We keep hearing from plant tissue culture labs, mushroom growers and teaching labs that want a proper clean bench but can't pay for a cabinet that protects people too. So: a floor-standing horizontal laminar flow clean bench for one seated person, filtered air blowing over the work towards the user. Mid-priced, about 300 a year. The air over the work has to be ISO class 5, at a mean 0.35 to 0.55 m/s, and hold that until the fine filter resists twice as much as when new. The user should be able to see when it's spent.

Clear working space: at least 1050 mm wide, 500 deep and 550 high, worktop 700 to 900 mm up, knee room 600 wide, 600 high and 300 deep. The top carries a 20 kg instrument, gets wiped with 70% ethanol, and half a litre spilled on it mustn't reach fans or electrics. At least 300 lux on it, and students standing beside it must see the hands at work. It runs on 220 V, 50 Hz from a standard C13 lead, under 700 W, plus an outlet in reach for a 1 kW appliance with a CEE 7 plug.

It lives with its back near a wall, in a space 1.4 m wide. Two people move it now and then through a door 900 mm wide and 2 m high, so keep it under 160 kg. Floors are up to 10 mm out of level. Lab safety rules apply: it may not tip on a 10 degree slope, or when parked and pushed with 250 N at the top. Whatever clogs with room dust every few weeks must come out from the front by hand, no tools, under 50 N.

The designer's answer:

## What the air asks for

The outlet in the rear wall is 1062 x 625 mm, or 0.66 m². At 0.45 m/s it needs 0.30 m³/s, about 1080 m³/h. An H14 filter of 1130 x 690 x 69 mm drops 110 Pa when new. I allow 250 Pa at the end of its life, and 70 Pa more for the prefilter, the turns and the diffuser. The blowers must therefore give about 1100 m³/h at 320 Pa.

## What the door and the push ask for

The bench goes through the door end-on, so its depth must stay under 900 mm. The 250 N push at the top decides how far back the feet reach and how tall the bench may be. I estimate 140 kg, with the centre of gravity 538 mm behind the front edge and 811 mm up. With its rear feet under the legs it would tip at just under 250 N, and 140 kg falling backward can crush someone. So a steel bar under each leg carries the rear foot 30 mm further back.

## Where things go

| Choice | Taken | Rejected, and why |
|---|---|---|
| Blower place | In the base, behind the knees | Behind the filter: its back is at 674 mm and the blower is 220 mm deep, so 894 mm before any panel or room for the air to turn. On the roof: 235 mm taller, and even with the rear feet on their bars, 1373 N x 0.32 m / 1.82 m = 241 N tips it |
| Number of blowers | Two of 550 m³/h | One through the same 228 x 98 mm outlet: 13.7 m/s, a jet of 112 Pa, as much as the new filter resists, so the flow would be uneven. Two give 6.8 m/s and 28 Pa |
| Fine filter access | From the rear | From the front: the 690 mm filter cannot stand upright in the 665 mm between worktop and canopy |
| Standing | Castors for moving, screw feet for parking | Castors alone: their contact can swivel forward to 700 mm, so 162 mm x 1373 N / 1.58 m = 141 N tips it |

Room air enters from the knee space, so a wall behind does not choke it. The blowers push it up through the deck into a plenum, then forward through filter and diffuser. The price is that the bench must be rolled out to change the fine filter.

## Sealing the filter

A leak past the gasket would go straight to the work, so the squeeze is set by metal and not by the fitter. Eight posts 70 mm long stand on 3.04 mm bars. Two strips bolt down onto them and press the 69 mm filter forward. That leaves 3.04 + 70 - 69 = 4.04 mm for 6.4 mm foam: 37% squeeze. Plenum pressure pushes the same way.

The filter slides in on two ramped runners that lift it over the rear lip and the lower posts. Flared guides centre it, with 2 mm of play at each side.

## Spreading the flow

An aluminium plate with 405 slots of 110 x 8 mm stands in front of the filter. It is 53% open over the outlet, and carries a fine polyester mesh that evens the flow. The plate also keeps hands off the filter.

## Quiet blowers

Each 4.5 kg blower hangs on four rubber buffers in shear, about 13 N/mm each. √(52 000 / 4.5) / 2π gives 17 Hz, well below the 30 Hz of the lowest speed. A soft 10 mm foam seal in a 7 mm gap joins outlet and plenum without tying them together.

## Worktop, spills and panes

The top is 1.21 mm stainless steel on three hat stiffeners. If one hat takes 230 N at mid-span, 230 x 1.06 / 4 = 61 N·m; with about 85 000 mm⁴ and 24 mm to the far edge, that is 17 MPa, where DC01 yields at 140 MPa or more.

The wall stands 20 mm above the worktop before the outlet begins, and silicone closes the joint. Half a litre over 0.7 m² is 0.7 mm deep.

The sides are 5 mm toughened glass, so that students can watch. It is bedded in aluminium channels, with 3 mm of play above and behind for errors in the cabinet.

## Prefilter without tools

A framed felt pad stands in two rails. The user lifts it 20 mm into the deep upper rail, swings its foot out by 4 degrees and lowers it clear. Its weight of 37 N keeps it seated.

## Power and control

Two 275 W blowers, a 13 W lamp and the electronics take 570 W, or 2.6 A. The outlet has its own 5 A breaker, good for 1100 W. The total of 7.6 A stays below the 10 A of the C14 inlet. Relays choose among three motor speeds, and a sensor open to the plenum lets the display show the filter's resistance.

## Making 300 a year

This volume does not pay for press tools on large sheets. Most of the cabinet is one gauge, with an inside bend radius of one thickness.

| Pieces | Material | Process and what it asks |
|---|---|---|
| Legs, fan box, deck, plenum, canopy, panels | Steel DC01, 1.21 mm | Laser, brake, weld, powder coat; relieved corners, masked threads |
| Soles, hangers, clamp bars, runners | Steel DC01, 3.04 mm | Laser, brake where bent, weld |
| Worktop | Stainless 304, 1.21 mm | Laser, brake, weld corners, polish |
| Diffuser plate | Aluminium 5052, 2.28 mm | Turret punch, countersink, coat; plain margin round the slots |
| Clamp posts | Steel S235 | Saw, drill and tap; one exact length |
| Foot bars | Steel S235, flat 60 x 12 mm | Saw, drill and tap, weld under the legs |
| Pane channels | Aluminium 6063 | Sawn from extruded section, drilled where screwed, anodised |
| Panes | Soda-lime glass | Cut, ground, then toughened; no holes |
| Gaskets, pad | Foam, felt | Cut flat |
| Control bezel | ABS | Injection moulded; draft and a hidden gate |
| Key film | PET | Formed, windows routed |

Bought: filter, blowers, buffers, castors, feet, lamp, sensor, switch, breaker, inlet, outlet and fasteners.

## Order of assembly

1. Weld and coat the base; fit castors and feet.
2. Weld and coat the hood; bolt it to the deck.
3. Hang the blowers; fit sensor, power board, inlet, control panel and lamp.
4. Fit worktop, diffuser, channels and panes.
5. Fit prefilter, upper rail and switch plate.
6. Slide in and clamp the fine filter; close rear panels and lid.

## Check against the brief

| Target | Verdict |
|---|---|
| ISO class 5 | To be tested, with a leak scan |
| 0.35 to 0.55 m/s | 0.46 m/s worked out with the filter at 250 Pa; to be tested, also with a new filter, which may need a lower speed |
| Shows a spent filter | Sensor and display are there; the controller's software is still to be written and tested |
| Working space | Met: 1173 mm between channels, 597 deep, 650 high under the head channels |
| Worktop height, knee room | Met: 770 to 784 mm; over 1000 wide, 360 deep, about 700 high |
| 20 kg on the top | Met: 20 kg is 196 N, and even 230 N on one hat gives 17 MPa of the 140 allowed by yield |
| Spill | 0.7 mm deep against a 20 mm lip; what runs off the front drips 100 mm ahead of the mains outlet; the silicone joint is to be tested |
| Ethanol, view of the hands | Met: stainless top, glass at both sides |
| 300 lux | To be tested; the lamp gives 1400 lm |
| C13 lead, under 700 W; 1 kW outlet | Met: C14 inlet, 570 W; 1100 W, in reach on the right leg's inner side, 145 mm behind the worktop's front edge |
| Door, wall space | Met: 859 mm deep over the rear feet, 1583 high; 1230 wide with castors turned outward |
| Under 160 kg | Met: 140 kg |
| Floor 10 mm out | Met: feet can raise the castors by 14 mm |
| 10 degree slope | 11 degrees on castors, by estimate; to be tested |
| 250 N at the top | 1373 N x 0.32 m / 1.6 m = 275 N with feet fully out; to be tested. A forward pull tips it first, over the front feet: 1373 N x 0.315 m / 1.6 m = 270 N; to be tested too, with the 20 kg instrument at the worktop's front. Its 196 N bring this below 250 N once its centre is within 57 mm of the edge; if it can stand so, the front feet must move forward |
| Prefilter by hand | Met: 37 N |
| Mid-priced | Not costed: parts and labour at 300 a year are to be added up, and the buyer is still to be asked for a price limit |

Two weak spots remain. On castors with the rear wheels blocked, about 145 N on the canopy front rocks the bench back, so it must be rolled by the worktop, where that takes about 290 N; a label to tell the movers isn't in the model yet. The rear feet's bars are 12 mm thick, so that these feet stop 17 mm above the floor when wound home. Their edge, 159 mm behind the wheels' contact, then touches at 6.1 degrees, before the bench goes over at 11; to be tested with a push at the canopy. Without that thickness they would stop at 29 mm and touch only at 10.3 degrees. And there are no back-draught flaps: if one blower stops, the other loses air through it, and the pressure falls. On the display that looks like a fresher filter, so the controller is to store the highest steady pressure at each speed, which a blower running down can't lower, until the filter is changed, and flash a warning when a reading falls a third below it; to be tested with one blower unplugged, on a new and on a loaded filter.

The model that follows doesn't hold the controller's software, so this warning is still to be written.

design.py (build123d, millimetres) builds the pieces and their assembly, and ends with product, the parts list, where each made piece names the folder of its shop programs. Its other words: bodies: what moves as one, the first standing still; joins: how the copies of a body hold; joints: a tree, each at 0 in the pose drawn; after: joints that move first; holds_by: the pair that keeps a setting, or hand, or load; lifts_off: kept on by its weight, or free to be pulled out; stops: copies that meet at the end of a range; followers: pushed along until they touch; springs: their two ends; order: each copy with the way it comes from, and how far; show: about six seconds of the product at work; carries: the load of its use; yearly: how many are made in a year; spec: the ratings, loads, sizes and flows of such a product; turn: leaves its place by turning; harnesses: wires and cables with their ends, holds and runs, cut to length. Part 1 of 3:

FILE: design.py
"""Horizontal laminar flow clean bench: fan base, stainless worktop, filter hood and lit canopy."""
from itertools import count, pairwise
from math import cos, radians

from build123d import *

# Sheet: every inside bend radius is one thickness
T, PLATE_T = 1.21, 3.04
RELIEF, SEAM, LIP = 3.2, 0.2, 20

# Cabinet; y runs back from the worktop's front edge
WIDTH, LEG_W = 1200, 70
SIDE, KNEE, HOOD_W = WIDTH / 2, WIDTH / 2 - LEG_W, WIDTH - 2 * T
LEG_Y, FASCIA_Y, BOX_Y, WALL_Y, BACK_Y = 90, 225, 410, 600, 816
BASE_Z, DECK_Z, TOP_Z, SOFFIT_Z, ROOF_Z = 70, 725, 770, 1435, 1579
SILL_Z, DECK_LIP = 175, 25  # edges of the service opening
FOAM_T, FOAM_GAP, FOAM_W, FOAM_R, STOP_D = 5, 3, 16, 3, 10  # gaskets of the rear panels, and the spacers in them
PANEL_HOLE, GRIP, GRIP_X = 7, (90, 32), 340  # the rear panels float on their screws; each has two grips and hangs on two pins
SCREW_IN = LIP - FOAM_W / 2
CANOPY_Y = (FASCIA_Y + WALL_Y) / 2
STIFFENER_YS, STIFFENER_X, STIFFENER_T = (115, 290, 465), KNEE - 20, 1.52

LEG_X, CASTOR_YS, FOOT_YS = SIDE - LEG_W / 2, (150, 722), (250, 832)
WHEEL_D, WHEEL_W, TRAIL, FORK_W = 56, 26, 22, 30
AXLE_Z = WHEEL_D / 2 - BASE_Z
CASTOR_TURNS = (-90, -90, -90, -60)
CASTOR_NECK, NUT_PILOT = 8.5, 14.8  # room for a 19 spanner; collar of a DIN 929 weld nut
FOOT_D, FOOT_LIFT, FOOT_PITCH = 54, 15, 1.75
FOOT_BAR = (60, 74, 12)  # carries a rear foot behind its leg; its thickness keeps the foot near the floor

GRILLE_W, GRILLE_H, GRILLE_D, GRILLE_RIM = 1056, 460, 17, 18
WIRE_D, UPRIGHTS, UPRIGHT_PITCH, CROSS_WIRES, CROSS_PITCH = 4, 14, 73, 7, 54
UPRIGHT_L, CROSS_L = GRILLE_H - 10, GRILLE_W - 10
SET_DOWN = 0.04  # welded wires sink some hundredths into each other
PAD_T, GRILLE_LIFT, GRILLE_SWING = 10, 22, 4
GRILLE_Y, GRILLE_Z = BOX_Y - PAD_T - 2 * WIRE_D - T, 392
GRILLE_FOOT, GRILLE_TOP = GRILLE_Z - GRILLE_H / 2, GRILLE_Z + GRILLE_H / 2
RAIL_Z = GRILLE_TOP + GRILLE_LIFT + T

# Blowers
BLOWER_XS, BLOWER_Y, OUTLET = (-265, 265), 735, (228, 98)
FLANGE, FLANGE_T, SCROLL_SIDE = (258, 128), 2, OUTLET[0] / 2 + 1
SEAL, SEAL_W, SEAL_T, SEAL_GAP = (OUTLET[0] + 16, OUTLET[1] + 16), 10, 10, 7
ROTOR, TERMINAL_BOX = (0, -75, -125), (0, -185, -125)
BUFFER, BUFFER_PLATE, BUFFER_YS, BUFFER_Z = 20, 2, (-157, 33), -112
HANGER_DROP = SEAL_GAP - T - BUFFER_Z

# HEPA filter; the clamps seat on their posts with the gasket squeezed by 37%
HEPA_W, HEPA_H, HEPA_D, HEPA_RIM, HEPA_Z = 1130, 690, 69, 20, (TOP_Z + SOFFIT_Z) / 2
CLAMP_XS, CLAMP_OUT, CLAMP_POST_D, CLAMP_H, CLAMP_TAP = (-480, -160, 160, 480), 13, 12.7, 70, 16
HEPA_FOAM, HEPA_GAP = 6.4, PLATE_T + CLAMP_H - HEPA_D
HEPA_Y = WALL_Y + T + HEPA_GAP
REST_X, REST_L, REST_RAMP = 540, 206, (45, 13)

# Diffuser: a fine, open polyester mesh on a slotted plate, which ends clear above a spill; the mesh is drawn as a closed sheet
DIFFUSER_W, DIFFUSER_H, DIFFUSER_T, MESH_T, SPILL_LIP = 1100, SOFFIT_Z - TOP_Z - 14, 2.28, 0.2, 20
WINDOW_W, WINDOW_H = 1062, SOFFIT_Z - TOP_Z - 2 * SPILL_LIP
VENT, VENT_PITCH, VENTS = (110, 8), (13, 123), (81, 5)

# Side panes
PANE_T, PANE_X, PANE_Y, PANE_KNEE = 5, SIDE - 8, 40, 845
CHANNEL_W, CHANNEL_H, CHANNEL_FLOOR, GROOVE_W, BED = 11, 15, 3, 8, 4.5
PANE_PLAY = 3  # room over and behind the glass for the cabinet's errors
HEAD_Y = FASCIA_Y + 5
SILL_L, HEAD_L, POST_L = WALL_Y - PANE_Y, WALL_Y - HEAD_Y, SOFFIT_Z - TOP_Z - 2 * CHANNEL_H - 1.5
CHANNEL_SCREW_IN = 50

# Lamp
LAMP_WINDOW, COVER, COVER_T = (800, 284), (840, 330), 2
REFLECTOR_H, BATTEN_L = 40, 720

# Control panel, about its middle
PANEL_X, PANEL_Z = 280, 1520
BEZEL, BEZEL_H, BEZEL_FLOOR, BEZEL_WALL = (234, 88), 6, 4.5, 2
OVERLAY, OVERLAY_T, EMBOSS = (214, 70), 0.3, 0.4
DIGITS = [(-50 + 15 * i, 8) for i in (-1, 0, 1)]
DISPLAY, BAR_AT, BAR, LENS_T, LENS_LAP = (45, 20), (59, 7), (33, 7), 2, 2
BAR_XS, DIGIT_H = [4 * i - 14 for i in range(8)], 9.5
KEYS = [(28 * i - 70, -20) for i in range(6)]
KEY_NAMES = ("timer down", "timer up", "fan", "lamp", "slower", "faster")
SQUARE_KEY, ROUND_KEY, KEY_R, KEY_H, KEY_TRAVEL = 18, 11, 1.5, 12, 0.3
BOSSES = [(x, y) for x in (-98, 0, 98) for y in (-34, 34)]
SPRUE_AT, SPRUE_D = (0, -6), 3.6
BOARD_T, SPACER_H, CONTROL_BOARD = 1.6, 6, (210, 80)

# Electrical bay in the fan box
BAY_X, BAY_Y, BAY_Z = 280, 720, 420
POWER_BOARD, POWER_X, POWER_Z, STANDOFF_H = (170, 130), 405, 260, 10
POWER_HOLES = [(x, y) for x in (-80, 0, 80) for y in (-60, 60)]
TERMINAL_X = {"J1": 62, "J2": 25, "J3": -25}
BLOWER_LEADS = {ref: [f"L_MID{i}", f"L_HIGH{i}", f"L_LOW{i}", "N"] for i, ref in enumerate(("J3", "J2"), 1)}
LINK = ["+12V", "GND", "GND", "RUN_COIL", "MID_COIL", "HIGH_COIL"]
INLET_X, INLET_Z, LEAD_Z, RISER_Y = 340, 120, 395, 780
INLET, INLET_PINS = (27.5, 32), [(-7, 3), (7, 3), (0, 7)]

# Outlet on the right leg
SOCKET, SOCKET_H, SOCKET_Y, SOCKET_Z = 50, 37, 145, 590

# Its plate covers a hand hole and carries the mains switch and the outlet's breaker
PLATE, PLATE_Y, PLATE_Z, PLATE_LAP = (150, 170), 185, 620, 16
SWITCH_CUT, SWITCH_DEPTH, ROCKER_TILT, BREAKER_CUT, BREAKER_DEPTH, TAB_L = (28.5, 22), 17, 8, (22, 15), 24, 9
SOCKET_BACK_D, SOCKET_BACK = 34, 10

# Inside the mains switch: in each pole a sprung plunger crosses the pivot of a see-saw blade and tips it over
POLE_YS, POLE_CELL, ROCKER_Z, ROCKER_STOP, TRUNNION_D = (-5.5, 5.5), (23, 6.3), 1.1, 3.6, 1.2
BLADE_Z, BLADE_TILT, BLADE_XS, BLADE_W, BLADE_T, BLADE_TOP = -13.5, 8, (-4, 10), 6, 0.8, 0.9
CONTACT_X, CONTACT_D, CONTACT_H, BLADE_EAR = 8, 3, 0.6, (4, 0, 2.5)
PLUNGER_D, PLUNGER_L, PLUNGER_TRAVEL, STEM = 3, 6.5, 0.5, (8, 5)
NOSE_R = ((ROCKER_Z - BLADE_Z) * cos(radians(BLADE_TILT)) - BLADE_TOP - PLUNGER_D / 2) / cos(radians(ROCKER_TILT + BLADE_TILT))
SPRING_WIRE, SPRING_FREE, SPRING_FITTED = 0.4, 9.5, NOSE_R + PLUNGER_D / 2 - PLUNGER_L

CLINCH_HOLE, CLEAR, SINK, GLAND_HOLE = {3: 4.2, 4: 5.4, 6: 8.7}, {3: 3.4, 4: 5, 6: 7}, 6.8, 16.4
UP, DOWN = (Align.CENTER, Align.CENTER, Align.MIN), (Align.CENTER, Align.CENTER, Align.MAX)
FLIP, FRONT, REAR, LEFT, RIGHT = Rot(180, 0, 0), Rot(90, 0, 0), Rot(90, 180, 0), Rot(0, -90, 0), Rot(0, 90, 0)


def seats(facing, points):
    """Places on a face; their z points out of it."""
    return [Pos(*p) * facing for p in points]


def lifted(places, height):
    return [at * Pos(0, 0, height) for at in places]


def behind(places, depth=T):
    return [at * Pos(0, 0, -depth) * FLIP for at in places]


def rim(size, across, up):
    """Screws round a panel: the two rows, the column at -x and the column at +x."""
    w, h = size
    rows = [Pos(w * (i / (across - 1) - 0.5), y) for y in (-h / 2, h / 2) for i in range(across)]
    return [rows] + [[Pos(x, h * (j / (up - 1) - 0.5)) for j in range(1, up - 1)] for x in (-w / 2, w / 2)]


def within(frames, places):
    return [frame * at for frame in frames for at in places]


def channel_holes(length):
    return [Pos(0, s * (length / 2 - CHANNEL_SCREW_IN)) for s in (-1, 1)]


# Where the units sit
GRILLE_AT = Pos(0, GRILLE_Y, GRILLE_Z) * REAR
PANEL_AT = Pos(PANEL_X, FASCIA_Y, PANEL_Z) * FRONT
CONTROL_AT = PANEL_AT * Pos(0, 0, -T - SPACER_H)
KEY_AT = [CONTROL_AT * Pos(*p) for p in KEYS]
POWER_AT = Pos(POWER_X, BAY_Y + STANDOFF_H, POWER_Z) * REAR
INLET_AT = Pos(INLET_X, BACK_Y, INLET_Z) * REAR
PLATE_AT = Pos(KNEE, PLATE_Y, PLATE_Z) * LEFT
SOCKET_AT, SWITCH_AT, BREAKER_AT = seats(LEFT, [(KNEE - T, y, z) for y, z in ((SOCKET_Y, SOCKET_Z), (PLATE_Y, 658), (230, 658))])
ROCKER_AT = SWITCH_AT * Pos(0, 0, ROCKER_Z) * Rot(0, -ROCKER_TILT, 0)
PLUNGER_AT = [ROCKER_AT * Pos(0, y, -SPRING_FITTED) for y in POLE_YS]
BLADE_AT = [SWITCH_AT * Pos(0, y, BLADE_Z) * Rot(0, BLADE_TILT, 0) for y in POLE_YS]
DIFFUSER_AT = Pos(0, WALL_Y, HEPA_Z) * FRONT
COVER_AT = Pos(0, CANOPY_Y, SOFFIT_Z + T)
REFLECTOR_AT = COVER_AT * Pos(0, 0, COVER_T)
BATTEN_AT = REFLECTOR_AT * Pos(0, 0, REFLECTOR_H - T) * FLIP
BACK_AT, SERVICE_AT = seats(REAR, [(0, BACK_Y, (DECK_Z + ROOF_Z) / 2), (0, BACK_Y, (SILL_Z + DECK_Z - DECK_LIP) / 2)])
JAMB_AT = [BACK_AT * Rot(0, 0, a) * Pos(SCREW_IN - SIDE, 0) for a in (0, 180)]
BLOWER_AT = [Pos(x, BLOWER_Y, DECK_Z - SEAL_GAP) for x in BLOWER_XS]
SCROLL_SEATS = [Pos(0, y, BUFFER_Z) * Rot(0, 0, a) * Pos(SCROLL_SIDE, 0) * RIGHT for y in BUFFER_YS for a in (0, 180)]
BUFFER_AT = within(BLOWER_AT, SCROLL_SEATS)
HANGER_AT = within(BUFFER_AT, [LEFT * Pos(BUFFER, 0, HANGER_DROP)])
CASTOR_SEATS = [Pos(x, y, BASE_Z) for x in (-LEG_X, LEG_X) for y in CASTOR_YS]
CASTOR_AT = [at * Rot(0, 0, a) for at, a in zip(CASTOR_SEATS, CASTOR_TURNS)]
FOOT_AT = [Pos(x, y, BASE_Z) for x in (-LEG_X, LEG_X) for y in FOOT_YS]
SILL_AT = [Pos(x, WALL_Y - SILL_L / 2, TOP_Z) for x in (-PANE_X, PANE_X)]
HEAD_AT = seats(FLIP, [(x, WALL_Y - HEAD_L / 2, SOFFIT_Z) for x in (-PANE_X, PANE_X)])
POST_AT = seats(FRONT, [(x, WALL_Y, HEPA_Z) for x in (-PANE_X, PANE_X)])

# Fixings
BACK_RIM = (WIDTH - 2 * SCREW_IN, ROOF_Z - DECK_Z - 2 * SCREW_IN)
SERVICE_RIM = (2 * KNEE + 2 * SCREW_IN, DECK_Z - DECK_LIP - SILL_Z + 2 * SCREW_IN)
SERVICE_ROW = 8
BACK_HOLES, SERVICE_HOLES = rim(BACK_RIM, 9, 7), rim(SERVICE_RIM, SERVICE_ROW, 5)
BACK_SCREWS, SERVICE_SCREWS = within([BACK_AT], sum(BACK_HOLES, [])), within([SERVICE_AT], sum(SERVICE_HOLES, []))
BACK_PINS, SERVICE_PINS, BACK_GRIPS, SERVICE_GRIPS = [[Pos(-GRIP_X, y), Pos(GRIP_X, y)] for y in (BACK_RIM[1] / 2, SERVICE_RIM[1] / 2, 60, 120)]
PANEL_PINS = within([BACK_AT], BACK_PINS) + within([SERVICE_AT], SERVICE_PINS)
PLATE_HOLES = GridLocations(PLATE[0] - PLATE_LAP, PLATE[1] - PLATE_LAP, 2, 2).local_locations
PLATE_SCREWS = within([PLATE_AT], PLATE_HOLES)
RAIL_STUDS = seats(REAR, [(x, BOX_Y - T, RAIL_Z + LIP / 2) for x in (-470, 0, 470)])
LID_SCREWS = [Pos(x, y, ROOF_Z) for y in (FASCIA_Y + SCREW_IN, WALL_Y - SCREW_IN) for x in (-540, 0, 540)]
HOOD_BOLTS = [Pos(x, y, DECK_Z) for y, xs in ((650, (-505, -230, 230, 505)), (775, (-505, 0, 505))) for x in xs]
WORKTOP_BOLTS = seats(FLIP, [(x, y, DECK_Z) for y in STIFFENER_YS[::2] for x in (-STIFFENER_X, STIFFENER_X)])
DIFFUSER_HOLES = sum(rim((WINDOW_W + 16, WINDOW_H + 12), 5, 3), [])
COVER_HOLES = [Pos(x, s * (COVER[1] / 2 - 8)) for x in (-380, 0, 380) for s in (-1, 1)]
BATTEN_HOLES = [Pos(s * (BATTEN_L / 2 + 10), 8 * s) for s in (-1, 1)]
INLET_HOLES, SOCKET_HOLES = [Pos(-20, 0), Pos(20, 0)], [Pos(-19, -19), Pos(19, 19)]
FILTER_HALVES = [Pos(0, WALL_Y + T, HEPA_Z) * REAR * Rot(0, 0, a) for a in (0, 180)]
CLAMP_BAR_AT = within(FILTER_HALVES, [Pos(0, HEPA_H / 2 + CLAMP_OUT)])
CLAMP_AT = within(CLAMP_BAR_AT, [Pos(x, 0, PLATE_T) for x in CLAMP_XS])
STANDOFFS = [POWER_AT * Pos(x, y, -STANDOFF_H) for x, y in POWER_HOLES]
EARTH_AT = [Pos(410, 765, BASE_Z + T), Pos(200, 765, BASE_Z + T),  # incoming earth; the service panel's lead
            Pos(0, BACK_Y + FOAM_GAP, 195) * FRONT, Pos(480, BAY_Y + T, 355) * REAR,  # service panel; blowers and outlet
            Pos(KNEE, 200, 570) * RIGHT]  # switch plate
EARTH_STACKS = [at * Pos(0, 0, z) for at, lugs in zip(EARTH_AT, (1, 1, 1, 3, 1)) for z in (0, 4 + 0.8 * lugs)]  # a washer and a nut each side of the lugs
BOND_AT = Pos(0, WALL_Y - 11, DECK_Z) * FLIP  # earths the worktop to the deck
BAY_GLANDS = [Pos(x, y, BAY_Z) for x, y in ((POWER_X - TERMINAL_X["J2"], 745), (POWER_X - TERMINAL_X["J3"], 745), (475, 785))]
FLOOR_GLAND, WALL_GLAND = Pos(HEPA_W / 2 + 12, RISER_Y, DECK_Z + T), Pos(465, WALL_Y + T, 1515) * REAR  # the cable keeps out of the filter's way
GLANDS = [*BAY_GLANDS, FLOOR_GLAND, WALL_GLAND]
SENSOR_AT, TEST_PORT = Pos(520, WALL_Y, 1515) * FRONT, Pos(0, BLOWER_Y, ROOF_Z)  # both open to the plenum
GROMMETS = seats(LEFT, [(KNEE, BAY_Y + 14, LEAD_Z), (KNEE, RISER_Y, 620)])
HAND_HOLE = Pos(KNEE, 700, 565) * LEFT
TIE_MOUNTS = {
    "Deck-1": seats(FLIP, [(x, 500, DECK_Z - T) for x in (-60, 200)]),
    "Right liner-1": seats(LEFT, [(KNEE, 600, 580), (KNEE, 540, 530)]),
    "Bay-1": seats(RIGHT, [(BAY_X + T, 760, z) for z in (200, 320)]) + seats(REAR, [(498, BAY_Y + T, LEAD_Z)]),
    "Jamb-1": seats(LEFT, [(SIDE - 2 * T, RISER_Y, z) for z in (900, 1175, 1450)]),
    "Reflector-1": [REFLECTOR_AT * Pos(x, 0, REFLECTOR_H) * Rot(0, 0, 90) for x in (330, 400, 260)],
    "Right leg-1": seats(LEFT * Rot(0, 0, 90), [(SIDE - T, 655, 520), (SIDE - T, 310, 600)]),
}
CLINCH_NUTS = {  # thread: (sheet, seats of the nuts on it)
    3: [("Worktop-1", behind(within(SILL_AT, channel_holes(SILL_L)))),
        ("Canopy-1", behind(within(HEAD_AT, channel_holes(HEAD_L)))),
        ("Plenum-1", behind(within([DIFFUSER_AT], DIFFUSER_HOLES))),
        ("Fan box-1", behind(within([INLET_AT], INLET_HOLES))),
        ("Switch plate-1", behind(within([SOCKET_AT], SOCKET_HOLES)))],
    4: [*[(sheet, behind(within([BACK_AT], p))) for sheet, p in zip(("Plenum-1", "Jamb-1", "Jamb-2"), BACK_HOLES)],
        ("Fan box-1", behind(within([SERVICE_AT], SERVICE_HOLES[0][1:SERVICE_ROW - 1]))),
        ("Deck-1", behind(within([SERVICE_AT], SERVICE_HOLES[0][SERVICE_ROW + 1:-1]))),
        ("Right leg-1", behind(within([SERVICE_AT], SERVICE_HOLES[0][::SERVICE_ROW] + SERVICE_HOLES[1]))),
        ("Left leg-1", behind(within([SERVICE_AT], SERVICE_HOLES[0][::-SERVICE_ROW] + SERVICE_HOLES[2]))),
        ("Canopy-1", behind(LID_SCREWS)),
        ("Right liner-1", behind(PLATE_SCREWS)),
        ("Worktop-1", behind([BOND_AT])),
        ("Reflector-1", behind(within([BATTEN_AT], BATTEN_HOLES)))],
    6: [("Deck-1", behind(HOOD_BOLTS)), ("Stiffener-1", behind(WORKTOP_BOLTS[:2], STIFFENER_T)), ("Stiffener-3", behind(WORKTOP_BOLTS[2:], STIFFENER_T))],
}


# ---------------------------------------------------------------- sheet features
def folded(plane, corners, length, t=T):
    """A strip folded at each corner; the metal lies to the left of the line."""
    line = [Vector(c) for c in corners]
    left = [(b - a).normalized().rotate(Axis.Z, 90) for a, b in pairwise(line)]
    other = [c + (m + n) * t / (1 + m.dot(n)) for c, m, n in zip(line, left[:1] + left, left + left[-1:])]
    with BuildPart() as strip:
        with BuildSketch(plane) as section:
            Polygon(*line, *other[::-1], align=None)
            for a, b, (m, n) in zip(line[1:], other[1:], pairwise(left)):
                outside, inside = (a, b) if m.cross(n).Z > 0 else (b, a)
                fillet(section.vertices().sort_by_distance(outside)[0], 2 * t)
                fillet(section.vertices().sort_by_distance(inside)[0], t)
        extrude(amount=length / 2, both=True)
    return strip.part


def tray(w, d, h, lip=0):
    """A tray open to +z, with closed and relieved corners; the two walls along x may end in a lip."""
    walls = [(-d / 2, h), (-d / 2, 0), (d / 2, 0), (d / 2, h)]
    with BuildPart() as pan:  # drawn as folded; the corners are then welded shut and dressed
        add(folded(Plane.XZ, [(-w / 2, h), (-w / 2, 0), (w / 2, 0), (w / 2, h)], d - 2 * RELIEF))
        add(folded(Plane.YZ, [(lip - d / 2, h), *walls, (d / 2 - lip, h)] if lip else walls, w - 2 * RELIEF))
        with BuildSketch(Plane.XY.offset(RELIEF)):
            with GridLocations(w - T, 0, 2, 1):
                Rectangle(T, d - 2 * (T + SEAM))
            with GridLocations(0, d - T, 1, 2):
                Rectangle(w, T)
        extrude(amount=h - RELIEF * (2 if lip else 1))
    return pan.part


def pierce(places, d):
    with Locations(*places):
        Cylinder(d / 2, 8, mode=Mode.SUBTRACT)


def pierce_for_nuts(name):
    for thread, sheets in CLINCH_NUTS.items():
        for sheet, places in sheets:
            if sheet == name:
                pierce(places, CLINCH_HOLE[thread])


def slab(size, radius, t):
    with BuildPart() as plate:
        with BuildSketch():
            RectangleRounded(*size, radius)
        extrude(amount=t)
    return plate.part


def cut_out(places, size, radius=0.4):
    with Locations(*lifted(places, -4)):
        add(slab(size, radius, 8), mode=Mode.SUBTRACT)


def frame(size, width, t):
    """A flat gasket about a rectangular middle line."""
    with BuildPart() as gasket:
        with BuildSketch():
            RectangleRounded(size[0] + width, size[1] + width, FOAM_R)
            RectangleRounded(size[0] - width, size[1] - width, FOAM_R, mode=Mode.SUBTRACT)
        extrude(amount=t)
    return gasket.part


# ---------------------------------------------------------------- base
def leg():
    with BuildPart() as shell:
        with Locations(Pos(-SIDE, (LEG_Y + BACK_Y) / 2, (BASE_Z + DECK_Z) / 2) * Plane.YZ.location):
            add(tray(BACK_Y - LEG_Y, DECK_Z - BASE_Z, LEG_W - T))
        pierce(CASTOR_SEATS[:2] + FOOT_AT[:1], 13)
        pierce_for_nuts("Left leg-1")
    return shell.part


def make_left_leg():
    return leg()


def make_right_leg():
    with BuildPart() as shell:
        add(leg().mirror(Plane.YZ))
        pierce([FLOOR_GLAND], 30)
    return shell.part


def liner(x):
    with BuildPart() as plate:
        with BuildSketch(Plane.YZ.offset(x)):
            with Locations((LEG_Y, BASE_Z)):
                Rectangle(BACK_Y - LEG_Y, DECK_Z - BASE_Z, align=Align.MIN)
        extrude(amount=T)
    return plate.part


def make_left_liner():
    with BuildPart() as plate:
        add(liner(-KNEE - T))
        pierce([Pos(-2 * KNEE, 0) * GROMMETS[0]], 6)  # vents the welded leg
    return plate.part


def make_right_liner():
    with BuildPart() as plate:
        add(liner(KNEE))
        cut_out([PLATE_AT], (PLATE[0] - 2 * PLATE_LAP, PLATE[1] - 2 * PLATE_LAP), 6)  # two hand holes for the wiring
        cut_out([HAND_HOLE], (190, 120), 15)
        pierce(GROMMETS, 16)
        pierce_for_nuts("Right liner-1")
    return plate.part


def make_sole():
    with BuildPart() as sole:
        with BuildSketch():
            with Locations((0, (LEG_Y + BACK_Y) / 2)):
                RectangleRounded(LEG_W - 8, BACK_Y - LEG_Y - 6, 3)
            with Locations(*[(0, y) for y in CASTOR_YS + FOOT_YS[:1]]):
                Circle(NUT_PILOT / 2, mode=Mode.SUBTRACT)
        extrude(amount=PLATE_T)
    return sole.part


def make_foot_bar():  # about the foot's axis, from the leg's underside down
    w, d, t = FOOT_BAR
    with BuildPart() as bar:
        with Locations((0, 18 - d / 2, 0)):
            Box(w, d, t, align=DOWN)
        Hole(6)  # M12
    return bar.part


def make_fan_box():
    with BuildPart() as box:
        add(folded(Plane.YZ, [(BOX_Y, DECK_Z), (BOX_Y, BASE_Z), (BACK_Y, BASE_Z), (BACK_Y, SILL_Z)], 2 * KNEE))
        with BuildSketch(Plane(Pos(0, BOX_Y, GRILLE_Z) * REAR)):  # intake; its bars carry the pad
            with GridLocations(144, 138, 7, 3):
                RectangleRounded(132, 126, 8)
        extrude(amount=T, mode=Mode.SUBTRACT)
        cut_out([INLET_AT], INLET, 2)  # for the IEC 60320 C14 inlet
        pierce(RAIL_STUDS, CLEAR[4])
        pierce(EARTH_AT[:2], 4)
        pierce_for_nuts("Fan box-1")
    return box.part


def make_deck():
    with BuildPart() as deck:
        add(folded(Plane.YZ, [(BACK_Y, DECK_Z - DECK_LIP), (BACK_Y, DECK_Z), (BOX_Y + T, DECK_Z), (BOX_Y + T, DECK_Z - DECK_LIP)], 2 * KNEE))
        with BuildSketch(*[Plane(at) for at in BLOWER_AT]):  # the blowers' seals reach through to the plenum
            RectangleRounded(SEAL[0] + SEAL_W + 4, SEAL[1] + SEAL_W + 4, 5)
        extrude(amount=SEAL_GAP + T, mode=Mode.SUBTRACT)
        pierce([BOND_AT], CLEAR[4])
        pierce(WORKTOP_BOLTS[2:], CLEAR[6])
        pierce(PANEL_PINS[2:], 4)
        pierce_for_nuts("Deck-1")
    return deck.part


def make_hanger():  # four carry each blower
    with BuildPart() as hanger:
        add(folded(Plane.XZ, [(28, 0), (0, 0), (0, -HANGER_DROP - 12)], 30, PLATE_T))
        pierce([Pos(0, 0, -HANGER_DROP) * RIGHT], CLEAR[6])
    return hanger.part


def make_bay():  # shuts the mains parts off from intake and spills
    w, h, d = KNEE - BAY_X, BAY_Z - BASE_Z - T, BACK_Y - BAY_Y
    with BuildPart() as bay:
        with Locations(Pos(BAY_X + w, BAY_Y, BAY_Z - h) * REAR):
            add(tray(2 * w, 2 * h, d))
            Box(w, h, d, align=Align.MIN, mode=Mode.INTERSECT)
        with Locations((BAY_X, BACK_Y, SILL_Z + 0.5)):  # clears the sill
            Box(10, 2 * (T + SEAM), h, align=DOWN, mode=Mode.SUBTRACT)
        pierce(BAY_GLANDS, GLAND_HOLE)
        pierce([EARTH_AT[3]], 4)
        pierce(STANDOFFS, CLINCH_HOLE[3])
    return bay.part


def make_upper_rail():
    back, front, low = BOX_Y - T, BOX_Y - 50, RAIL_Z - 48
    with BuildPart() as rail:
        add(folded(Plane.YZ, [(back, RAIL_Z + LIP), (back, RAIL_Z), (front, RAIL_Z), (front, low), (GRILLE_Y - 4.2, low)], 2 * KNEE - 2))
        pierce(RAIL_STUDS, 4)
    return rail.part


def make_lower_rail():
    front = GRILLE_Y - 2.5
    return folded(Plane.YZ, [(front, GRILLE_FOOT + 17), (front, GRILLE_FOOT - T), (BOX_Y, GRILLE_FOOT - T)], 2 * KNEE)


def make_bracket():  # ties the worktop's front down to a leg
    reach = KNEE - STIFFENER_X
    with BuildPart() as bracket:
        add(folded(Plane.XZ, [(reach, -24), (reach, 0), (-12, 0)], 40, PLATE_T))
        pierce([Pos()], CLEAR[6])
    return bracket.part


def make_switch_plate():
    with BuildPart() as plate:
        with Locations(PLATE_AT):
            add(slab(PLATE, 4, T))
        cut_out([SWITCH_AT], SWITCH_CUT)
        cut_out([BREAKER_AT], BREAKER_CUT)
        pierce([SOCKET_AT], SOCKET_BACK_D + 1)
        pierce(PLATE_SCREWS, CLEAR[4])
        pierce([EARTH_AT[4]], 4)
        pierce_for_nuts("Switch plate-1")
    return plate.part


def rear_panel(size, holes, pins, grips):
    with BuildPart() as cover:
        add(slab((size[0] + LIP, size[1] + LIP), 4, T))
        pierce(sum(holes, []), PANEL_HOLE)
        pierce(pins, CLEAR[4])
        cut_out(grips, GRIP)
    return cover.part


def pierce_gasket(holes, pins):
    pierce(lifted(sum(holes, []), FOAM_T / 2), STOP_D - 0.6)
    pierce(lifted(pins, FOAM_T / 2), CLEAR[4])


def make_service_panel():
    with BuildPart() as cover:
        add(rear_panel(SERVICE_RIM, SERVICE_HOLES, SERVICE_PINS, SERVICE_GRIPS))
        pierce([SERVICE_AT.inverse() * EARTH_AT[2]], 4)
    return cover.part


def make_service_gasket():  # its small loop shuts the bay
    x, y, _ = (SERVICE_AT.inverse() * Pos(BAY_X, BACK_Y, BAY_Z)).position
    w, h = x + SERVICE_RIM[0] / 2, y + SERVICE_RIM[1] / 2
    with BuildPart() as gasket:
        add(frame(SERVICE_RIM, FOAM_W, FOAM_T))
        with Locations((x - w / 2, y - h / 2)):
            add(frame((w, h), FOAM_W, FOAM_T))
        pierce_gasket(SERVICE_HOLES, SERVICE_PINS)
    return gasket.part


def make_blower_seal():
    return frame(SEAL, SEAL_W, SEAL_T)


# ---------------------------------------------------------------- prefilter
def make_grille_frame():
    with BuildPart() as grille:
        add(tray(GRILLE_W, GRILLE_H, GRILLE_D))
        with BuildSketch():
            RectangleRounded(GRILLE_W - 2 * GRILLE_RIM, GRILLE_H - 2 * GRILLE_RIM, 2)
        extrude(amount=T, mode=Mode.SUBTRACT)
    return grille.part


def wire(length):
    with BuildPart() as rod:
        Cylinder(WIRE_D / 2, length)
    return rod.part


def make_upright_wire():
    return wire(UPRIGHT_L)


def make_cross_wire():
    return wire(CROSS_L)


def make_prefilter_pad():
    with BuildPart() as pad:  # cut a little over size, so that it wedges in the frame
        with BuildSketch():
            RectangleRounded(GRILLE_W - 2 * T + 1.6, GRILLE_H - 2 * T + 1.6, 2)
        extrude(amount=PAD_T)
    return pad.part


# ---------------------------------------------------------------- worktop and panes
def make_worktop():
    with BuildPart() as top:
        with Locations(Pos(0, WALL_Y / 2, TOP_Z) * FLIP):
            add(tray(WIDTH, WALL_Y, TOP_Z - DECK_Z, lip=LIP))
        pierce_for_nuts("Worktop-1")
    return top.part


def make_stiffener():
    h = TOP_Z - DECK_Z - T - STIFFENER_T
    with BuildPart() as hat:
        add(folded(Plane.YZ, [(-50, h), (-30, h), (-30, 0), (30, 0), (30, h), (50, h)], WIDTH - 40, STIFFENER_T))
        pierce([Pos(-STIFFENER_X, 0), Pos(STIFFENER_X, 0)], CLINCH_HOLE[6])
    return hat.part


PANE_BACK, PANE_TOP = WALL_Y - BED - PANE_PLAY, SOFFIT_Z - BED - PANE_PLAY
PANE = [(PANE_Y, TOP_Z + BED, 2), (PANE_BACK, TOP_Z + BED, 5), (PANE_BACK, PANE_TOP, 5),
        (HEAD_Y, PANE_TOP, 2), (PANE_Y, PANE_KNEE, 100)]  # corners with their radii


def make_pane():
    with BuildPart() as pane:
        with BuildSketch() as outline:
            Polygon(*[p[:2] for p in PANE], align=None)
            for y, z, radius in PANE:
                fillet(outline.vertices().sort_by_distance((y, z, 0))[0], radius)
        extrude(amount=PANE_T)
    return pane.part


def u_section(outside, inside, foot, floor):
    half = [(outside / 2, foot), (outside / 2, CHANNEL_H), (inside / 2, CHANNEL_H), (inside / 2, floor)]
    return half + [(-x, z) for x, z in half[::-1]]


CHANNEL, BEDDING = u_section(CHANNEL_W, GROOVE_W, 0, CHANNEL_FLOOR), u_section(GROOVE_W, PANE_T, CHANNEL_FLOOR, BED)


def profile(section, length, screwed=False):
    with BuildPart() as bar:
        with BuildSketch(Plane.XZ):
            Polygon(*section, align=None)
        extrude(amount=length / 2, both=True)
        if screwed:
            with Locations(*lifted(channel_holes(length), CHANNEL_FLOOR)):
                CounterSinkHole(CLEAR[3] / 2, SINK / 2, counter_sink_angle=90)
    return bar.part


def make_sill_channel():
    return profile(CHANNEL, SILL_L, screwed=True)


def make_head_channel():
    return profile(CHANNEL, HEAD_L, screwed=True)


def make_post_channel():
    return profile(CHANNEL, POST_L)


def make_sill_bedding():
    return profile(BEDDING, SILL_L)


def make_head_bedding():
    return profile(BEDDING, HEAD_L)


def make_post_bedding():
    return profile(BEDDING, POST_L)


# ---------------------------------------------------------------- hood
def make_cheek():
    with BuildPart() as cheek:
        with BuildSketch(Plane.YZ) as outline:
            Polygon((WALL_Y, DECK_Z), (BACK_Y, DECK_Z), (BACK_Y, ROOF_Z), (FASCIA_Y, ROOF_Z), (FASCIA_Y, SOFFIT_Z), (WALL_Y, SOFFIT_Z), align=None)
            fillet(outline.vertices(), 2 * T)
        extrude(amount=T)
    return cheek.part


def make_plenum():
    with BuildPart() as plenum:
        add(folded(Plane.YZ, [(BACK_Y, ROOF_Z - LIP), (BACK_Y, ROOF_Z), (WALL_Y, ROOF_Z), (WALL_Y, DECK_Z), (BACK_Y, DECK_Z), (BACK_Y, DECK_Z + LIP)], HOOD_W))
        with BuildSketch(Plane(DIFFUSER_AT)):
            RectangleRounded(WINDOW_W, WINDOW_H, 2)
        extrude(amount=-T, mode=Mode.SUBTRACT)
        with Locations(*BLOWER_AT):
            Box(*OUTLET, 20, mode=Mode.SUBTRACT)
        pierce([FLOOR_GLAND, WALL_GLAND, SENSOR_AT], GLAND_HOLE)
        pierce([TEST_PORT], 16)
        pierce(PANEL_PINS[:2], 4)
        pierce(HOOD_BOLTS, CLEAR[6])
        pierce_for_nuts("Plenum-1")
    return plenum.part


def make_jamb():  # side of the filter opening
    with BuildPart() as jamb:
        add(folded(Plane.XZ, [(LIP - SCREW_IN, 0), (T - SCREW_IN, 0), (T - SCREW_IN, -50)], ROOF_Z - DECK_Z - 2 * LIP - SEAM))
        pierce([Pos(0, at.position.Y) for at in BACK_HOLES[1]], CLINCH_HOLE[4])
    return jamb.part


def make_canopy():
    with BuildPart() as canopy:
        add(folded(Plane.YZ, [(FASCIA_Y + LIP, ROOF_Z), (FASCIA_Y, ROOF_Z), (FASCIA_Y, SOFFIT_Z), (WALL_Y, SOFFIT_Z), (WALL_Y, ROOF_Z), (WALL_Y - LIP, ROOF_Z)], HOOD_W))
        with BuildSketch(Plane(COVER_AT)):
            RectangleRounded(*LAMP_WINDOW, 5)
        with BuildSketch(Plane(PANEL_AT)):
            RectangleRounded(170, 52, 3)
        extrude(amount=-T, mode=Mode.SUBTRACT)
        pierce([PANEL_AT * Pos(*p) for p in BOSSES], 7.2)
        pierce([WALL_GLAND, SENSOR_AT], 36)
        pierce(within([COVER_AT], COVER_HOLES), 4)
        pierce_for_nuts("Canopy-1")
    return canopy.part


def make_lid():
    with BuildPart() as lid:
        add(slab((HOOD_W, WALL_Y - FASCIA_Y - 2 * SCREW_IN + LIP), 4, T))
        pierce(within([Pos(0, -CANOPY_Y, -ROOF_Z)], LID_SCREWS), CLEAR[4])
    return lid.part


def make_back_panel():
    return rear_panel(BACK_RIM, BACK_HOLES, BACK_PINS, BACK_GRIPS)


def make_back_gasket():
    with BuildPart() as gasket:
        add(frame(BACK_RIM, FOAM_W, FOAM_T))
        pierce_gasket(BACK_HOLES, BACK_PINS)
    return gasket.part


def make_panel_rib():  # keeps a rear panel flat under the fans' pressure
    return folded(Plane.YZ, [(-20, 16), (-20, 0), (20, 0), (20, 16)], 1000)


def make_filter_gasket():
    return frame((HEPA_W - HEPA_RIM, HEPA_H - HEPA_RIM), HEPA_RIM - 4, HEPA_FOAM)


def make_filter_rest():  # a runner that lifts the filter from the rear lip and carries it over the posts
    h, (run, rise) = HEPA_Z - HEPA_H / 2 - DECK_Z - T, REST_RAMP
    with BuildPart() as runner:
        add(folded(Plane.XZ, [(-PLATE_T / 2, h), (-PLATE_T / 2, 0), (20, 0)], REST_L, PLATE_T))
        with BuildSketch(Plane.YZ):
            Polygon((REST_L / 2 - run, h), (REST_L / 2, h - rise), (REST_L / 2, h), align=None)
        extrude(amount=PLATE_T, both=True, mode=Mode.SUBTRACT)
    return runner.part


def make_filter_guide():  # flares to the rear opening's width, centres the filter and keeps the wall flat
    return folded(Plane.XZ, [(14, 62), (0, 32), (0, 0), (28, 0)], HEPA_H)


def make_clamp_bar():  # spreads the posts' pull over the thin wall
    return slab((2 * CLAMP_XS[-1] + 100, 22), 3, PLATE_T)


def make_clamp_post():
    with BuildPart() as post:
        Cylinder(CLAMP_POST_D / 2, CLAMP_H)
        with Locations((0, 0, CLAMP_H / 2)):  # M6
            Hole(6 / 2, CLAMP_TAP)
            Hole(5 / 2, CLAMP_TAP + 3)
    return post.part


def make_filter_clamp():  # bears on the filter's frame from post to post
    with BuildPart() as clamp:
        with Locations((0, -9)):
            add(slab((2 * CLAMP_XS[-1] + 40, 36), 3, PLATE_T))
        pierce([Pos(x, 0) for x in CLAMP_XS], CLEAR[6] + 1)
    return clamp.part


def make_diffuser_plate():  # guards the filter and keeps the mesh flat
    with BuildPart() as plate:
        with BuildSketch():
            Rectangle(DIFFUSER_W, DIFFUSER_H)
            with GridLocations(*VENT_PITCH, *VENTS):
                SlotOverall(*VENT, rotation=90, mode=Mode.SUBTRACT)
        extrude(amount=DIFFUSER_T)
        with Locations(*lifted(DIFFUSER_HOLES, DIFFUSER_T)):
            CounterSinkHole(CLEAR[3] / 2, SINK / 2, counter_sink_angle=90)
    return plate.part


def make_diffuser_mesh():  # bonded to the plate's rim and to all its bars; the laser seals its edges
    with BuildPart() as mesh:
        Box(DIFFUSER_W, DIFFUSER_H, MESH_T, align=UP)
        pierce(DIFFUSER_HOLES, SINK + 0.2)
    return mesh.part


def make_lamp_cover():
    with BuildPart() as cover:
        with BuildSketch():
            RectangleRounded(*COVER, 4)
        extrude(amount=COVER_T)
        pierce(COVER_HOLES, 7)
    return cover.part


def make_reflector():  # carries the lamp and clamps its cover
    edge, wall, top = COVER[1] / 2, LAMP_WINDOW[1] / 2, REFLECTOR_H - T
    with BuildPart() as reflector:
        add(folded(Plane.YZ, [(-edge, 0), (-wall, 0), (-wall, top), (wall, top), (wall, 0), (edge, 0)], COVER[0]))
        pierce(COVER_HOLES, CLEAR[4])
        pierce(within([Pos(0, 0, top) * FLIP], BATTEN_HOLES), CLINCH_HOLE[4])
    return reflector.part


# ---------------------------------------------------------------- control panel
def windows(grow):
    with BuildSketch() as openings:
        for middle, (w, h) in ((DIGITS[1], DISPLAY), (BAR_AT, BAR)):
            with Locations(middle):
                RectangleRounded(w + 2 * grow, h + 2 * grow, KEY_R)
    return openings.sketch


def bezel_hollow():
    with BuildPart() as hollow:
        with BuildSketch():
            RectangleRounded(BEZEL[0] - 5, BEZEL[1] - 5, 1)
        extrude(amount=BEZEL_FLOOR - BEZEL_WALL, taper=2)
        fillet(hollow.edges().group_by(Axis.Z)[-1], 0.6)
    return hollow.part


def make_bezel():
    inside, tip = BEZEL_FLOOR - BEZEL_WALL, -T - SPACER_H
    with BuildPart() as bezel:
        with BuildSketch():
            RectangleRounded(*BEZEL, 3)
        extrude(amount=BEZEL_H, taper=3)
        fillet(bezel.edges().group_by(Axis.Z)[-1], 2.5)
        with BuildSketch(Plane.XY.offset(BEZEL_FLOOR)):
            RectangleRounded(OVERLAY[0] + 1.8, OVERLAY[1] + 1.8, 1)
        extrude(amount=BEZEL_H, mode=Mode.SUBTRACT)
        fillet(bezel.faces().filter_by(Plane.XY).sort_by(Axis.Z)[1].edges(), 0.5)
        add(bezel_hollow(), mode=Mode.SUBTRACT)
        with BuildSketch():
            add(windows(LENS_LAP + 0.4))
            with Locations(*KEYS):  # the overlay flexes over these
                RectangleRounded(SQUARE_KEY + 2, SQUARE_KEY + 2, KEY_R + 1)
        extrude(amount=BEZEL_H, mode=Mode.SUBTRACT)
        with Locations(*[(x, y, tip) for x, y in BOSSES]):
            Cone(2.95, 3.1, inside - tip, align=UP)
            Cone(2.4 / 2, 2.1 / 2, inside - tip, align=UP, mode=Mode.SUBTRACT)
        with Locations((*SPRUE_AT, tip)):  # the sprue's stub, trimmed level with the bosses
            Cone(SPRUE_D / 2, SPRUE_D / 2 + 0.2, inside - tip, align=UP)
        roots = bezel.edges().filter_by(GeomType.CIRCLE).filter_by_position(Axis.Z, inside - 0.1, inside + 0.1)
        fillet([e for e in roots if e.is_closed and 1.5 < e.radius < 4], 0.6)
    return bezel.part


def key_pads():
    with BuildPart() as pads:
        with BuildSketch():
            with Locations(*KEYS[:4]):
                RectangleRounded(SQUARE_KEY + 2 * EMBOSS, SQUARE_KEY + 2 * EMBOSS, KEY_R + EMBOSS)
            with Locations(*KEYS[4:]):
                Circle(ROUND_KEY / 2 + EMBOSS)
        extrude(amount=EMBOSS, taper=45)
    return pads.part


def make_overlay():  # one film, embossed over the switches; the lenses bonded behind it shut its windows
    with BuildPart() as overlay:
        with BuildSketch():
            Rectangle(*OVERLAY)
            add(windows(0), mode=Mode.SUBTRACT)
        extrude(amount=OVERLAY_T)
        with Locations((0, 0, OVERLAY_T)):
            add(key_pads())
        add(key_pads(), mode=Mode.SUBTRACT)
    return overlay.part


def lens(size):
    return slab((size[0] + 2 * LENS_LAP, size[1] + 2 * LENS_LAP), KEY_R, LENS_T)


def make_display_window():
    return lens(DISPLAY)


def make_bar_window():
    return lens(BAR)


def make_light_baffle():  # a cell for each lamp of the speed bar
    with BuildPart() as baffle:
        Box(BAR[0] + 2, BAR[1] + 2, DIGIT_H, align=DOWN)
        with Locations(*[(x, 0) for x in BAR_XS]):
            Box(3, BAR[1] - 1, DIGIT_H, align=DOWN, mode=Mode.SUBTRACT)
    return baffle.part


def board(size, holes):
    with BuildPart() as bare:
        with BuildSketch():
            Rectangle(*size)
            with Locations(*holes):
                Circle(3.2 / 2, mode=Mode.SUBTRACT)
        extrude(amount=BOARD_T)
    return bare.part


def make_control_board():  # its microcontroller still needs its program
    return board(CONTROL_BOARD, BOSSES)


def make_power_board():
    return board(POWER_BOARD, POWER_HOLES)


# ---------------------------------------------------------------- bought units
def make_hepa_filter():
    with BuildPart() as hepa:
        Box(HEPA_W, HEPA_H, HEPA_D, align=UP)
        with Locations((0, 0, 0), (0, 0, HEPA_D)):  # the porous pleat pack and its guards are drawn as a slab
            Box(HEPA_W - 2 * HEPA_RIM, HEPA_H - 2 * HEPA_RIM, 18, mode=Mode.SUBTRACT)
    return hepa.part


def scroll(grow):
    """The volute, grown by a wall; the air leaves upward."""
    _, y, z = ROTOR
    mouth = OUTLET[1] / 2 + grow
    with BuildPart() as volute:
        with BuildSketch(Plane.YZ):
            with BuildLine():
                Polyline((-mouth, z + 85 + grow), (-mouth, 0), (mouth, 0), (mouth, z))
                ThreePointArc((mouth, z), (y + 15, z - 109 - grow), (y - 94 - grow, z))
                RadiusArc((y - 94 - grow, z), (y - 9, z + 85 + grow), 85 + grow)
                Line((y - 9, z + 85 + grow), (-mouth, z + 85 + grow))
            make_face()
        extrude(amount=OUTLET[0] / 2 + grow, both=True)
    return volute.part


def make_blower_scroll():
    with BuildPart() as blower:
        add(scroll(1))
        Box(*FLANGE, FLANGE_T, align=DOWN)
        with Locations(TERMINAL_BOX):  # holds the run capacitor
            Box(100, 44, 60)
            with Locations((0, -4)):
                Box(98, 34, 58, mode=Mode.SUBTRACT)
        add(scroll(0), mode=Mode.SUBTRACT)
        with Locations(*SCROLL_SEATS):  # M6 nuts in the side walls
            Cylinder(5.5, 6, align=DOWN)
            Cylinder(3, 6, align=DOWN, mode=Mode.SUBTRACT)
        with Locations(Pos(*ROTOR) * RIGHT):
            Cylinder(64, 2 * SCROLL_SIDE, mode=Mode.SUBTRACT)
            Cylinder(6, 2 * SCROLL_SIDE + 4)  # the stator's fixed shaft
        with BuildSketch(*[Plane(Pos(x, 0) * Pos(*ROTOR) * RIGHT) for x in (-SCROLL_SIDE - 2, SCROLL_SIDE)]):  # inlet guards
            for radius in range(56, 8, -9):
                Circle(radius + 0.8)
                Circle(radius - 0.8, mode=Mode.SUBTRACT)
            Rectangle(144, 6)
            Rectangle(6, 144)
        extrude(amount=2)
    return blower.part


def make_blower_wheel():  # forward-curved blades on an external rotor
    with BuildPart() as wheel:
        with Locations((0, 0, -108), (0, 0, 108)):
            Cylinder(74, 1.5)
            Cylinder(62, 1.5, mode=Mode.SUBTRACT)
        Cylinder(74, 1.5)
        Cylinder(36, 90)
        with PolarLocations(67, 30):
            Box(13, 0.8, 216, rotation=(0, 0, 35))
        Cylinder(6.05, 90, mode=Mode.SUBTRACT)
    return wheel.part


def make_isolator_stud():
    with BuildPart() as plate:
        Cylinder(BUFFER / 2, BUFFER_PLATE, align=UP)
        Cylinder(3, 18, align=DOWN)
    return plate.part


def make_isolator():  # bonded between the two plates
    with BuildPart() as rubber:
        with Locations((0, 0, BUFFER - BUFFER_PLATE)):
            Cylinder(BUFFER / 2, BUFFER - 2 * BUFFER_PLATE, align=DOWN)
            Cylinder(5, 5, align=DOWN, mode=Mode.SUBTRACT)
    return rubber.part


def make_isolator_nut():
    with BuildPart() as plate:
        with Locations((0, 0, BUFFER)):
            Cylinder(BUFFER / 2, BUFFER_PLATE, align=DOWN)
            Cylinder(5, BUFFER_PLATE + 5, align=DOWN)
            Hole(3, 6)
    return plate.part

def make_castor_head():
    with BuildPart() as head:
        with BuildSketch():  # spanner flats
            RegularPolygon(19 / 2, 6, major_radius=False)
        extrude(amount=-CASTOR_NECK)
        Cylinder(6, 20, align=UP)
        with Locations((0, 0, -CASTOR_NECK)):  # upper race and king pin
            Cylinder(18, 1, align=DOWN)
            Cylinder(6, 4, align=DOWN)
        with Locations((0, 0, -CASTOR_NECK - 3.4)):  # the king pin's riveted end
            Cylinder(8.5, 2, align=DOWN)
    return head.part


def make_castor_fork():
    crown = -CASTOR_NECK - 1.2
    with BuildPart() as fork:
        with BuildSketch(Plane.XZ) as cheeks:
            Polygon((-20, crown), (TRAIL - 6, AXLE_Z - 8), (TRAIL + 9, AXLE_Z - 8), (TRAIL + 4, crown), align=None)
            fillet(cheeks.vertices().group_by(Axis.Y)[0], 7)
        extrude(amount=FORK_W / 2 + 2, both=True)
        with Locations((0, 0, crown - 2)):
            Box(80, FORK_W, 60, align=DOWN, mode=Mode.SUBTRACT)
            Cylinder(21, 2, align=UP)
            Cylinder(6.1, 2, align=UP, mode=Mode.SUBTRACT)
        with Locations(Pos(TRAIL, 0, AXLE_Z) * FRONT):  # axle with its heads
            Cylinder(5, FORK_W + 8)
            Cylinder(5, FORK_W, mode=Mode.SUBTRACT)
            Cylinder(3, FORK_W)
    return fork.part


def make_castor_wheel():
    with BuildPart() as wheel:
        Cylinder(WHEEL_D / 2, WHEEL_W)
        fillet(wheel.edges().filter_by(GeomType.CIRCLE), 7)
        with Locations((0, 0, -WHEEL_W / 2), (0, 0, WHEEL_W / 2)):
            Cylinder(17, 4, mode=Mode.SUBTRACT)
        Cylinder(7, FORK_W - 0.4)
        Hole(3.1)
    return wheel.part


def make_foot():
    with BuildPart() as foot:
        with BuildSketch(Plane.XZ) as section:
            Polygon((0, 0), (FOOT_D / 2, 0), (FOOT_D / 2, 9), (17, 16), (10, 27), (6, 27), (6, 100), (0, 100), align=None)
            fillet(section.vertices().group_by(Axis.X)[-1], 1)
        revolve(axis=Axis.Z)
        with BuildSketch(Plane.XY.offset(27)):
            RegularPolygon(17 / 2, 6, major_radius=False)
        extrude(amount=8)
    return foot.part


def make_lamp():
    with BuildPart() as batten:
        Box(BATTEN_L, 32, 16, align=UP)
        fillet(batten.edges().filter_by(Axis.X).group_by(Axis.Z)[-1], 8)
        Box(BATTEN_L + 40, 32, 2, align=UP)
        pierce(BATTEN_HOLES, 4.5)
    return batten.part


def make_digit():
    with BuildPart() as digit:
        with Locations((0, 0, DIGIT_H)):
            Box(12.7, 19, 8, align=DOWN)
        with GridLocations(2.54, 15.24, 5, 2):
            Box(1.2, 0.5, DIGIT_H - 8, align=UP)
        with Locations((0, 0, DIGIT_H)):  # seven segments
            with GridLocations(0, 6.4, 1, 3):
                Box(5, 1.2, 0.4, mode=Mode.SUBTRACT)
            with GridLocations(6.8, 6.4, 2, 2):
                Box(1.2, 5, 0.4, mode=Mode.SUBTRACT)
    return digit.part


def make_key_switch():
    with BuildPart() as body:
        Box(12, 12, 3.5, align=UP)
        with Locations((0, 0, 2.7 - KEY_TRAVEL)):
            Cylinder(3.5, 2, align=UP, mode=Mode.SUBTRACT)
    return body.part


def make_key_button():
    with BuildPart() as button:
        with Locations((0, 0, 2.7)):
            Cylinder(3.4, KEY_H - 2.7, align=UP)
    return button.part


def make_inlet():  # IEC 60320 C14; the earth pin leads by 3
    with BuildPart() as inlet:
        with BuildSketch():
            RectangleRounded(31, 36, 2)
            SlotOverall(50, 14)
        extrude(amount=3)
        add(slab((INLET[0] - 0.4, INLET[1] - 0.4), 2.3, -24))
        with BuildSketch(Plane.XY.offset(3)):
            with Locations((0, 5)):
                Polygon((-12.3, -8.3), (12.3, -8.3), (12.3, 3.3), (7.3, 8.3), (-7.3, 8.3), (-12.3, 3.3), align=None)
        extrude(amount=-16.5, mode=Mode.SUBTRACT)
        for (x, y), length in zip(INLET_PINS, (12, 12, 15)):
            with Locations((x, y, -13.5)):
                Box(2, 4, length, align=UP)
            with Locations((x, y, -24)):
                Box(0.8, 4.8, 8, align=DOWN)
        with Locations((0, -10.2, 3)):  # fuse drawer
            Box(24, 8, 3, mode=Mode.SUBTRACT)
            Box(23, 7, 2, align=DOWN)
        with Locations(*lifted(INLET_HOLES, 3)):
            CounterSinkHole(CLEAR[3] / 2, 3.4, counter_sink_angle=90)
    return inlet.part


def snap_in(cut, flange, depth, tabs=()):
    """A housing with a wedge at each end that catches behind its cut-out."""
    end = cut[0] / 2 - 0.2
    with BuildPart() as housing:
        add(slab(flange, 1, 2.2))
        Box(cut[0] - 0.3, cut[1] - 0.3, depth, align=DOWN)
        with BuildSketch(Plane.XZ):
            Polygon((end, -T), (end, -11), (end + 0.8, -T - 0.2), align=None)
            mirror(about=Plane.YZ)
        extrude(amount=cut[1] / 4, both=True)
        for x, y in tabs:
            with Locations((x, y, -depth)):
                Box(0.8, 6.3, TAB_L, align=DOWN)
    return housing.part


def pole_cell():
    """The room of one pole: its blade rocks on the middle terminal, from the floor up to the load terminal's contact."""
    off, on = [Pos(0, 0, BLADE_Z) * Rot(0, a, 0) * Pos(0, 0, BLADE_TOP) for a in (BLADE_TILT, -BLADE_TILT)]
    with BuildPart() as cell:
        Box(*POLE_CELL, -(off * Pos(BLADE_XS[1], 0, -BLADE_T)).position.Z, align=DOWN)
        with Locations((0, 0, BLADE_Z)):
            Box(BLADE_T, POLE_CELL[1], 2, align=DOWN, mode=Mode.SUBTRACT)
            Cylinder(BLADE_T / 2, POLE_CELL[1], rotation=(90, 0, 0), mode=Mode.SUBTRACT)
        with Locations(on * Pos(CONTACT_X - CONTACT_D / 2, -POLE_CELL[1] / 2, CONTACT_H)):
            Box(*POLE_CELL, BLADE_T, align=Align.MIN, mode=Mode.SUBTRACT)
    return cell.part


def make_mains_switch():
    with BuildPart() as switch:  # its terminals and fixed contacts are drawn in one with the housing
        add(snap_in(SWITCH_CUT, (31, 25), SWITCH_DEPTH, [(x, y) for x in (0, 10) for y in POLE_YS]))
        Box(26.2, 20.3, 2 * ROCKER_STOP, mode=Mode.SUBTRACT)
        with Locations(Pos(0, 0, ROCKER_Z) * FRONT):
            Cylinder(TRUNNION_D / 2 + 0.05, SWITCH_CUT[1], mode=Mode.SUBTRACT)
        with Locations(*[(0, y) for y in POLE_YS]):
            add(pole_cell(), mode=Mode.SUBTRACT)
    return switch.part


def make_rocker():
    reach = (BLADE_AT[0] * Pos(*BLADE_EAR)).position - (ROCKER_AT * Pos(0, POLE_YS[0])).position
    with BuildPart() as rocker:
        with BuildSketch(Plane.XZ):
            Polygon((-12.4, -3), (12.4, -3), (12.6, 3.2), (0, 1.4), (-12.6, 3.2), align=None)
        extrude(amount=10, both=True)
        Cylinder(TRUNNION_D / 2, SWITCH_CUT[1] - 0.3, rotation=(90, 0, 0))
        with BuildSketch(*[Plane.XZ.offset(y) for y in POLE_YS]) as stem:  # its end bears on the blade's ear, and holds the contact open up to the middle
            Circle(reach.length - BLADE_T / 2)
            Rectangle(STEM[0], SWITCH_DEPTH, align=(Align.CENTER, Align.MAX), mode=Mode.INTERSECT)
            fillet(stem.vertices().group_by(Axis.Y)[0], 0.5)
        extrude(amount=STEM[1] / 2, both=True)
        with Locations(*[(0, y) for y in POLE_YS]):
            Cylinder(PLUNGER_D / 2 + 0.1, SWITCH_DEPTH, align=DOWN, mode=Mode.SUBTRACT)
    return rocker.part


def make_rocker_plunger():
    with BuildPart() as plunger:
        Cylinder(PLUNGER_D / 2, PLUNGER_L - PLUNGER_D / 2, align=DOWN)
        with Locations((0, 0, PLUNGER_D / 2 - PLUNGER_L)):
            Sphere(PLUNGER_D / 2)
    return plunger.part
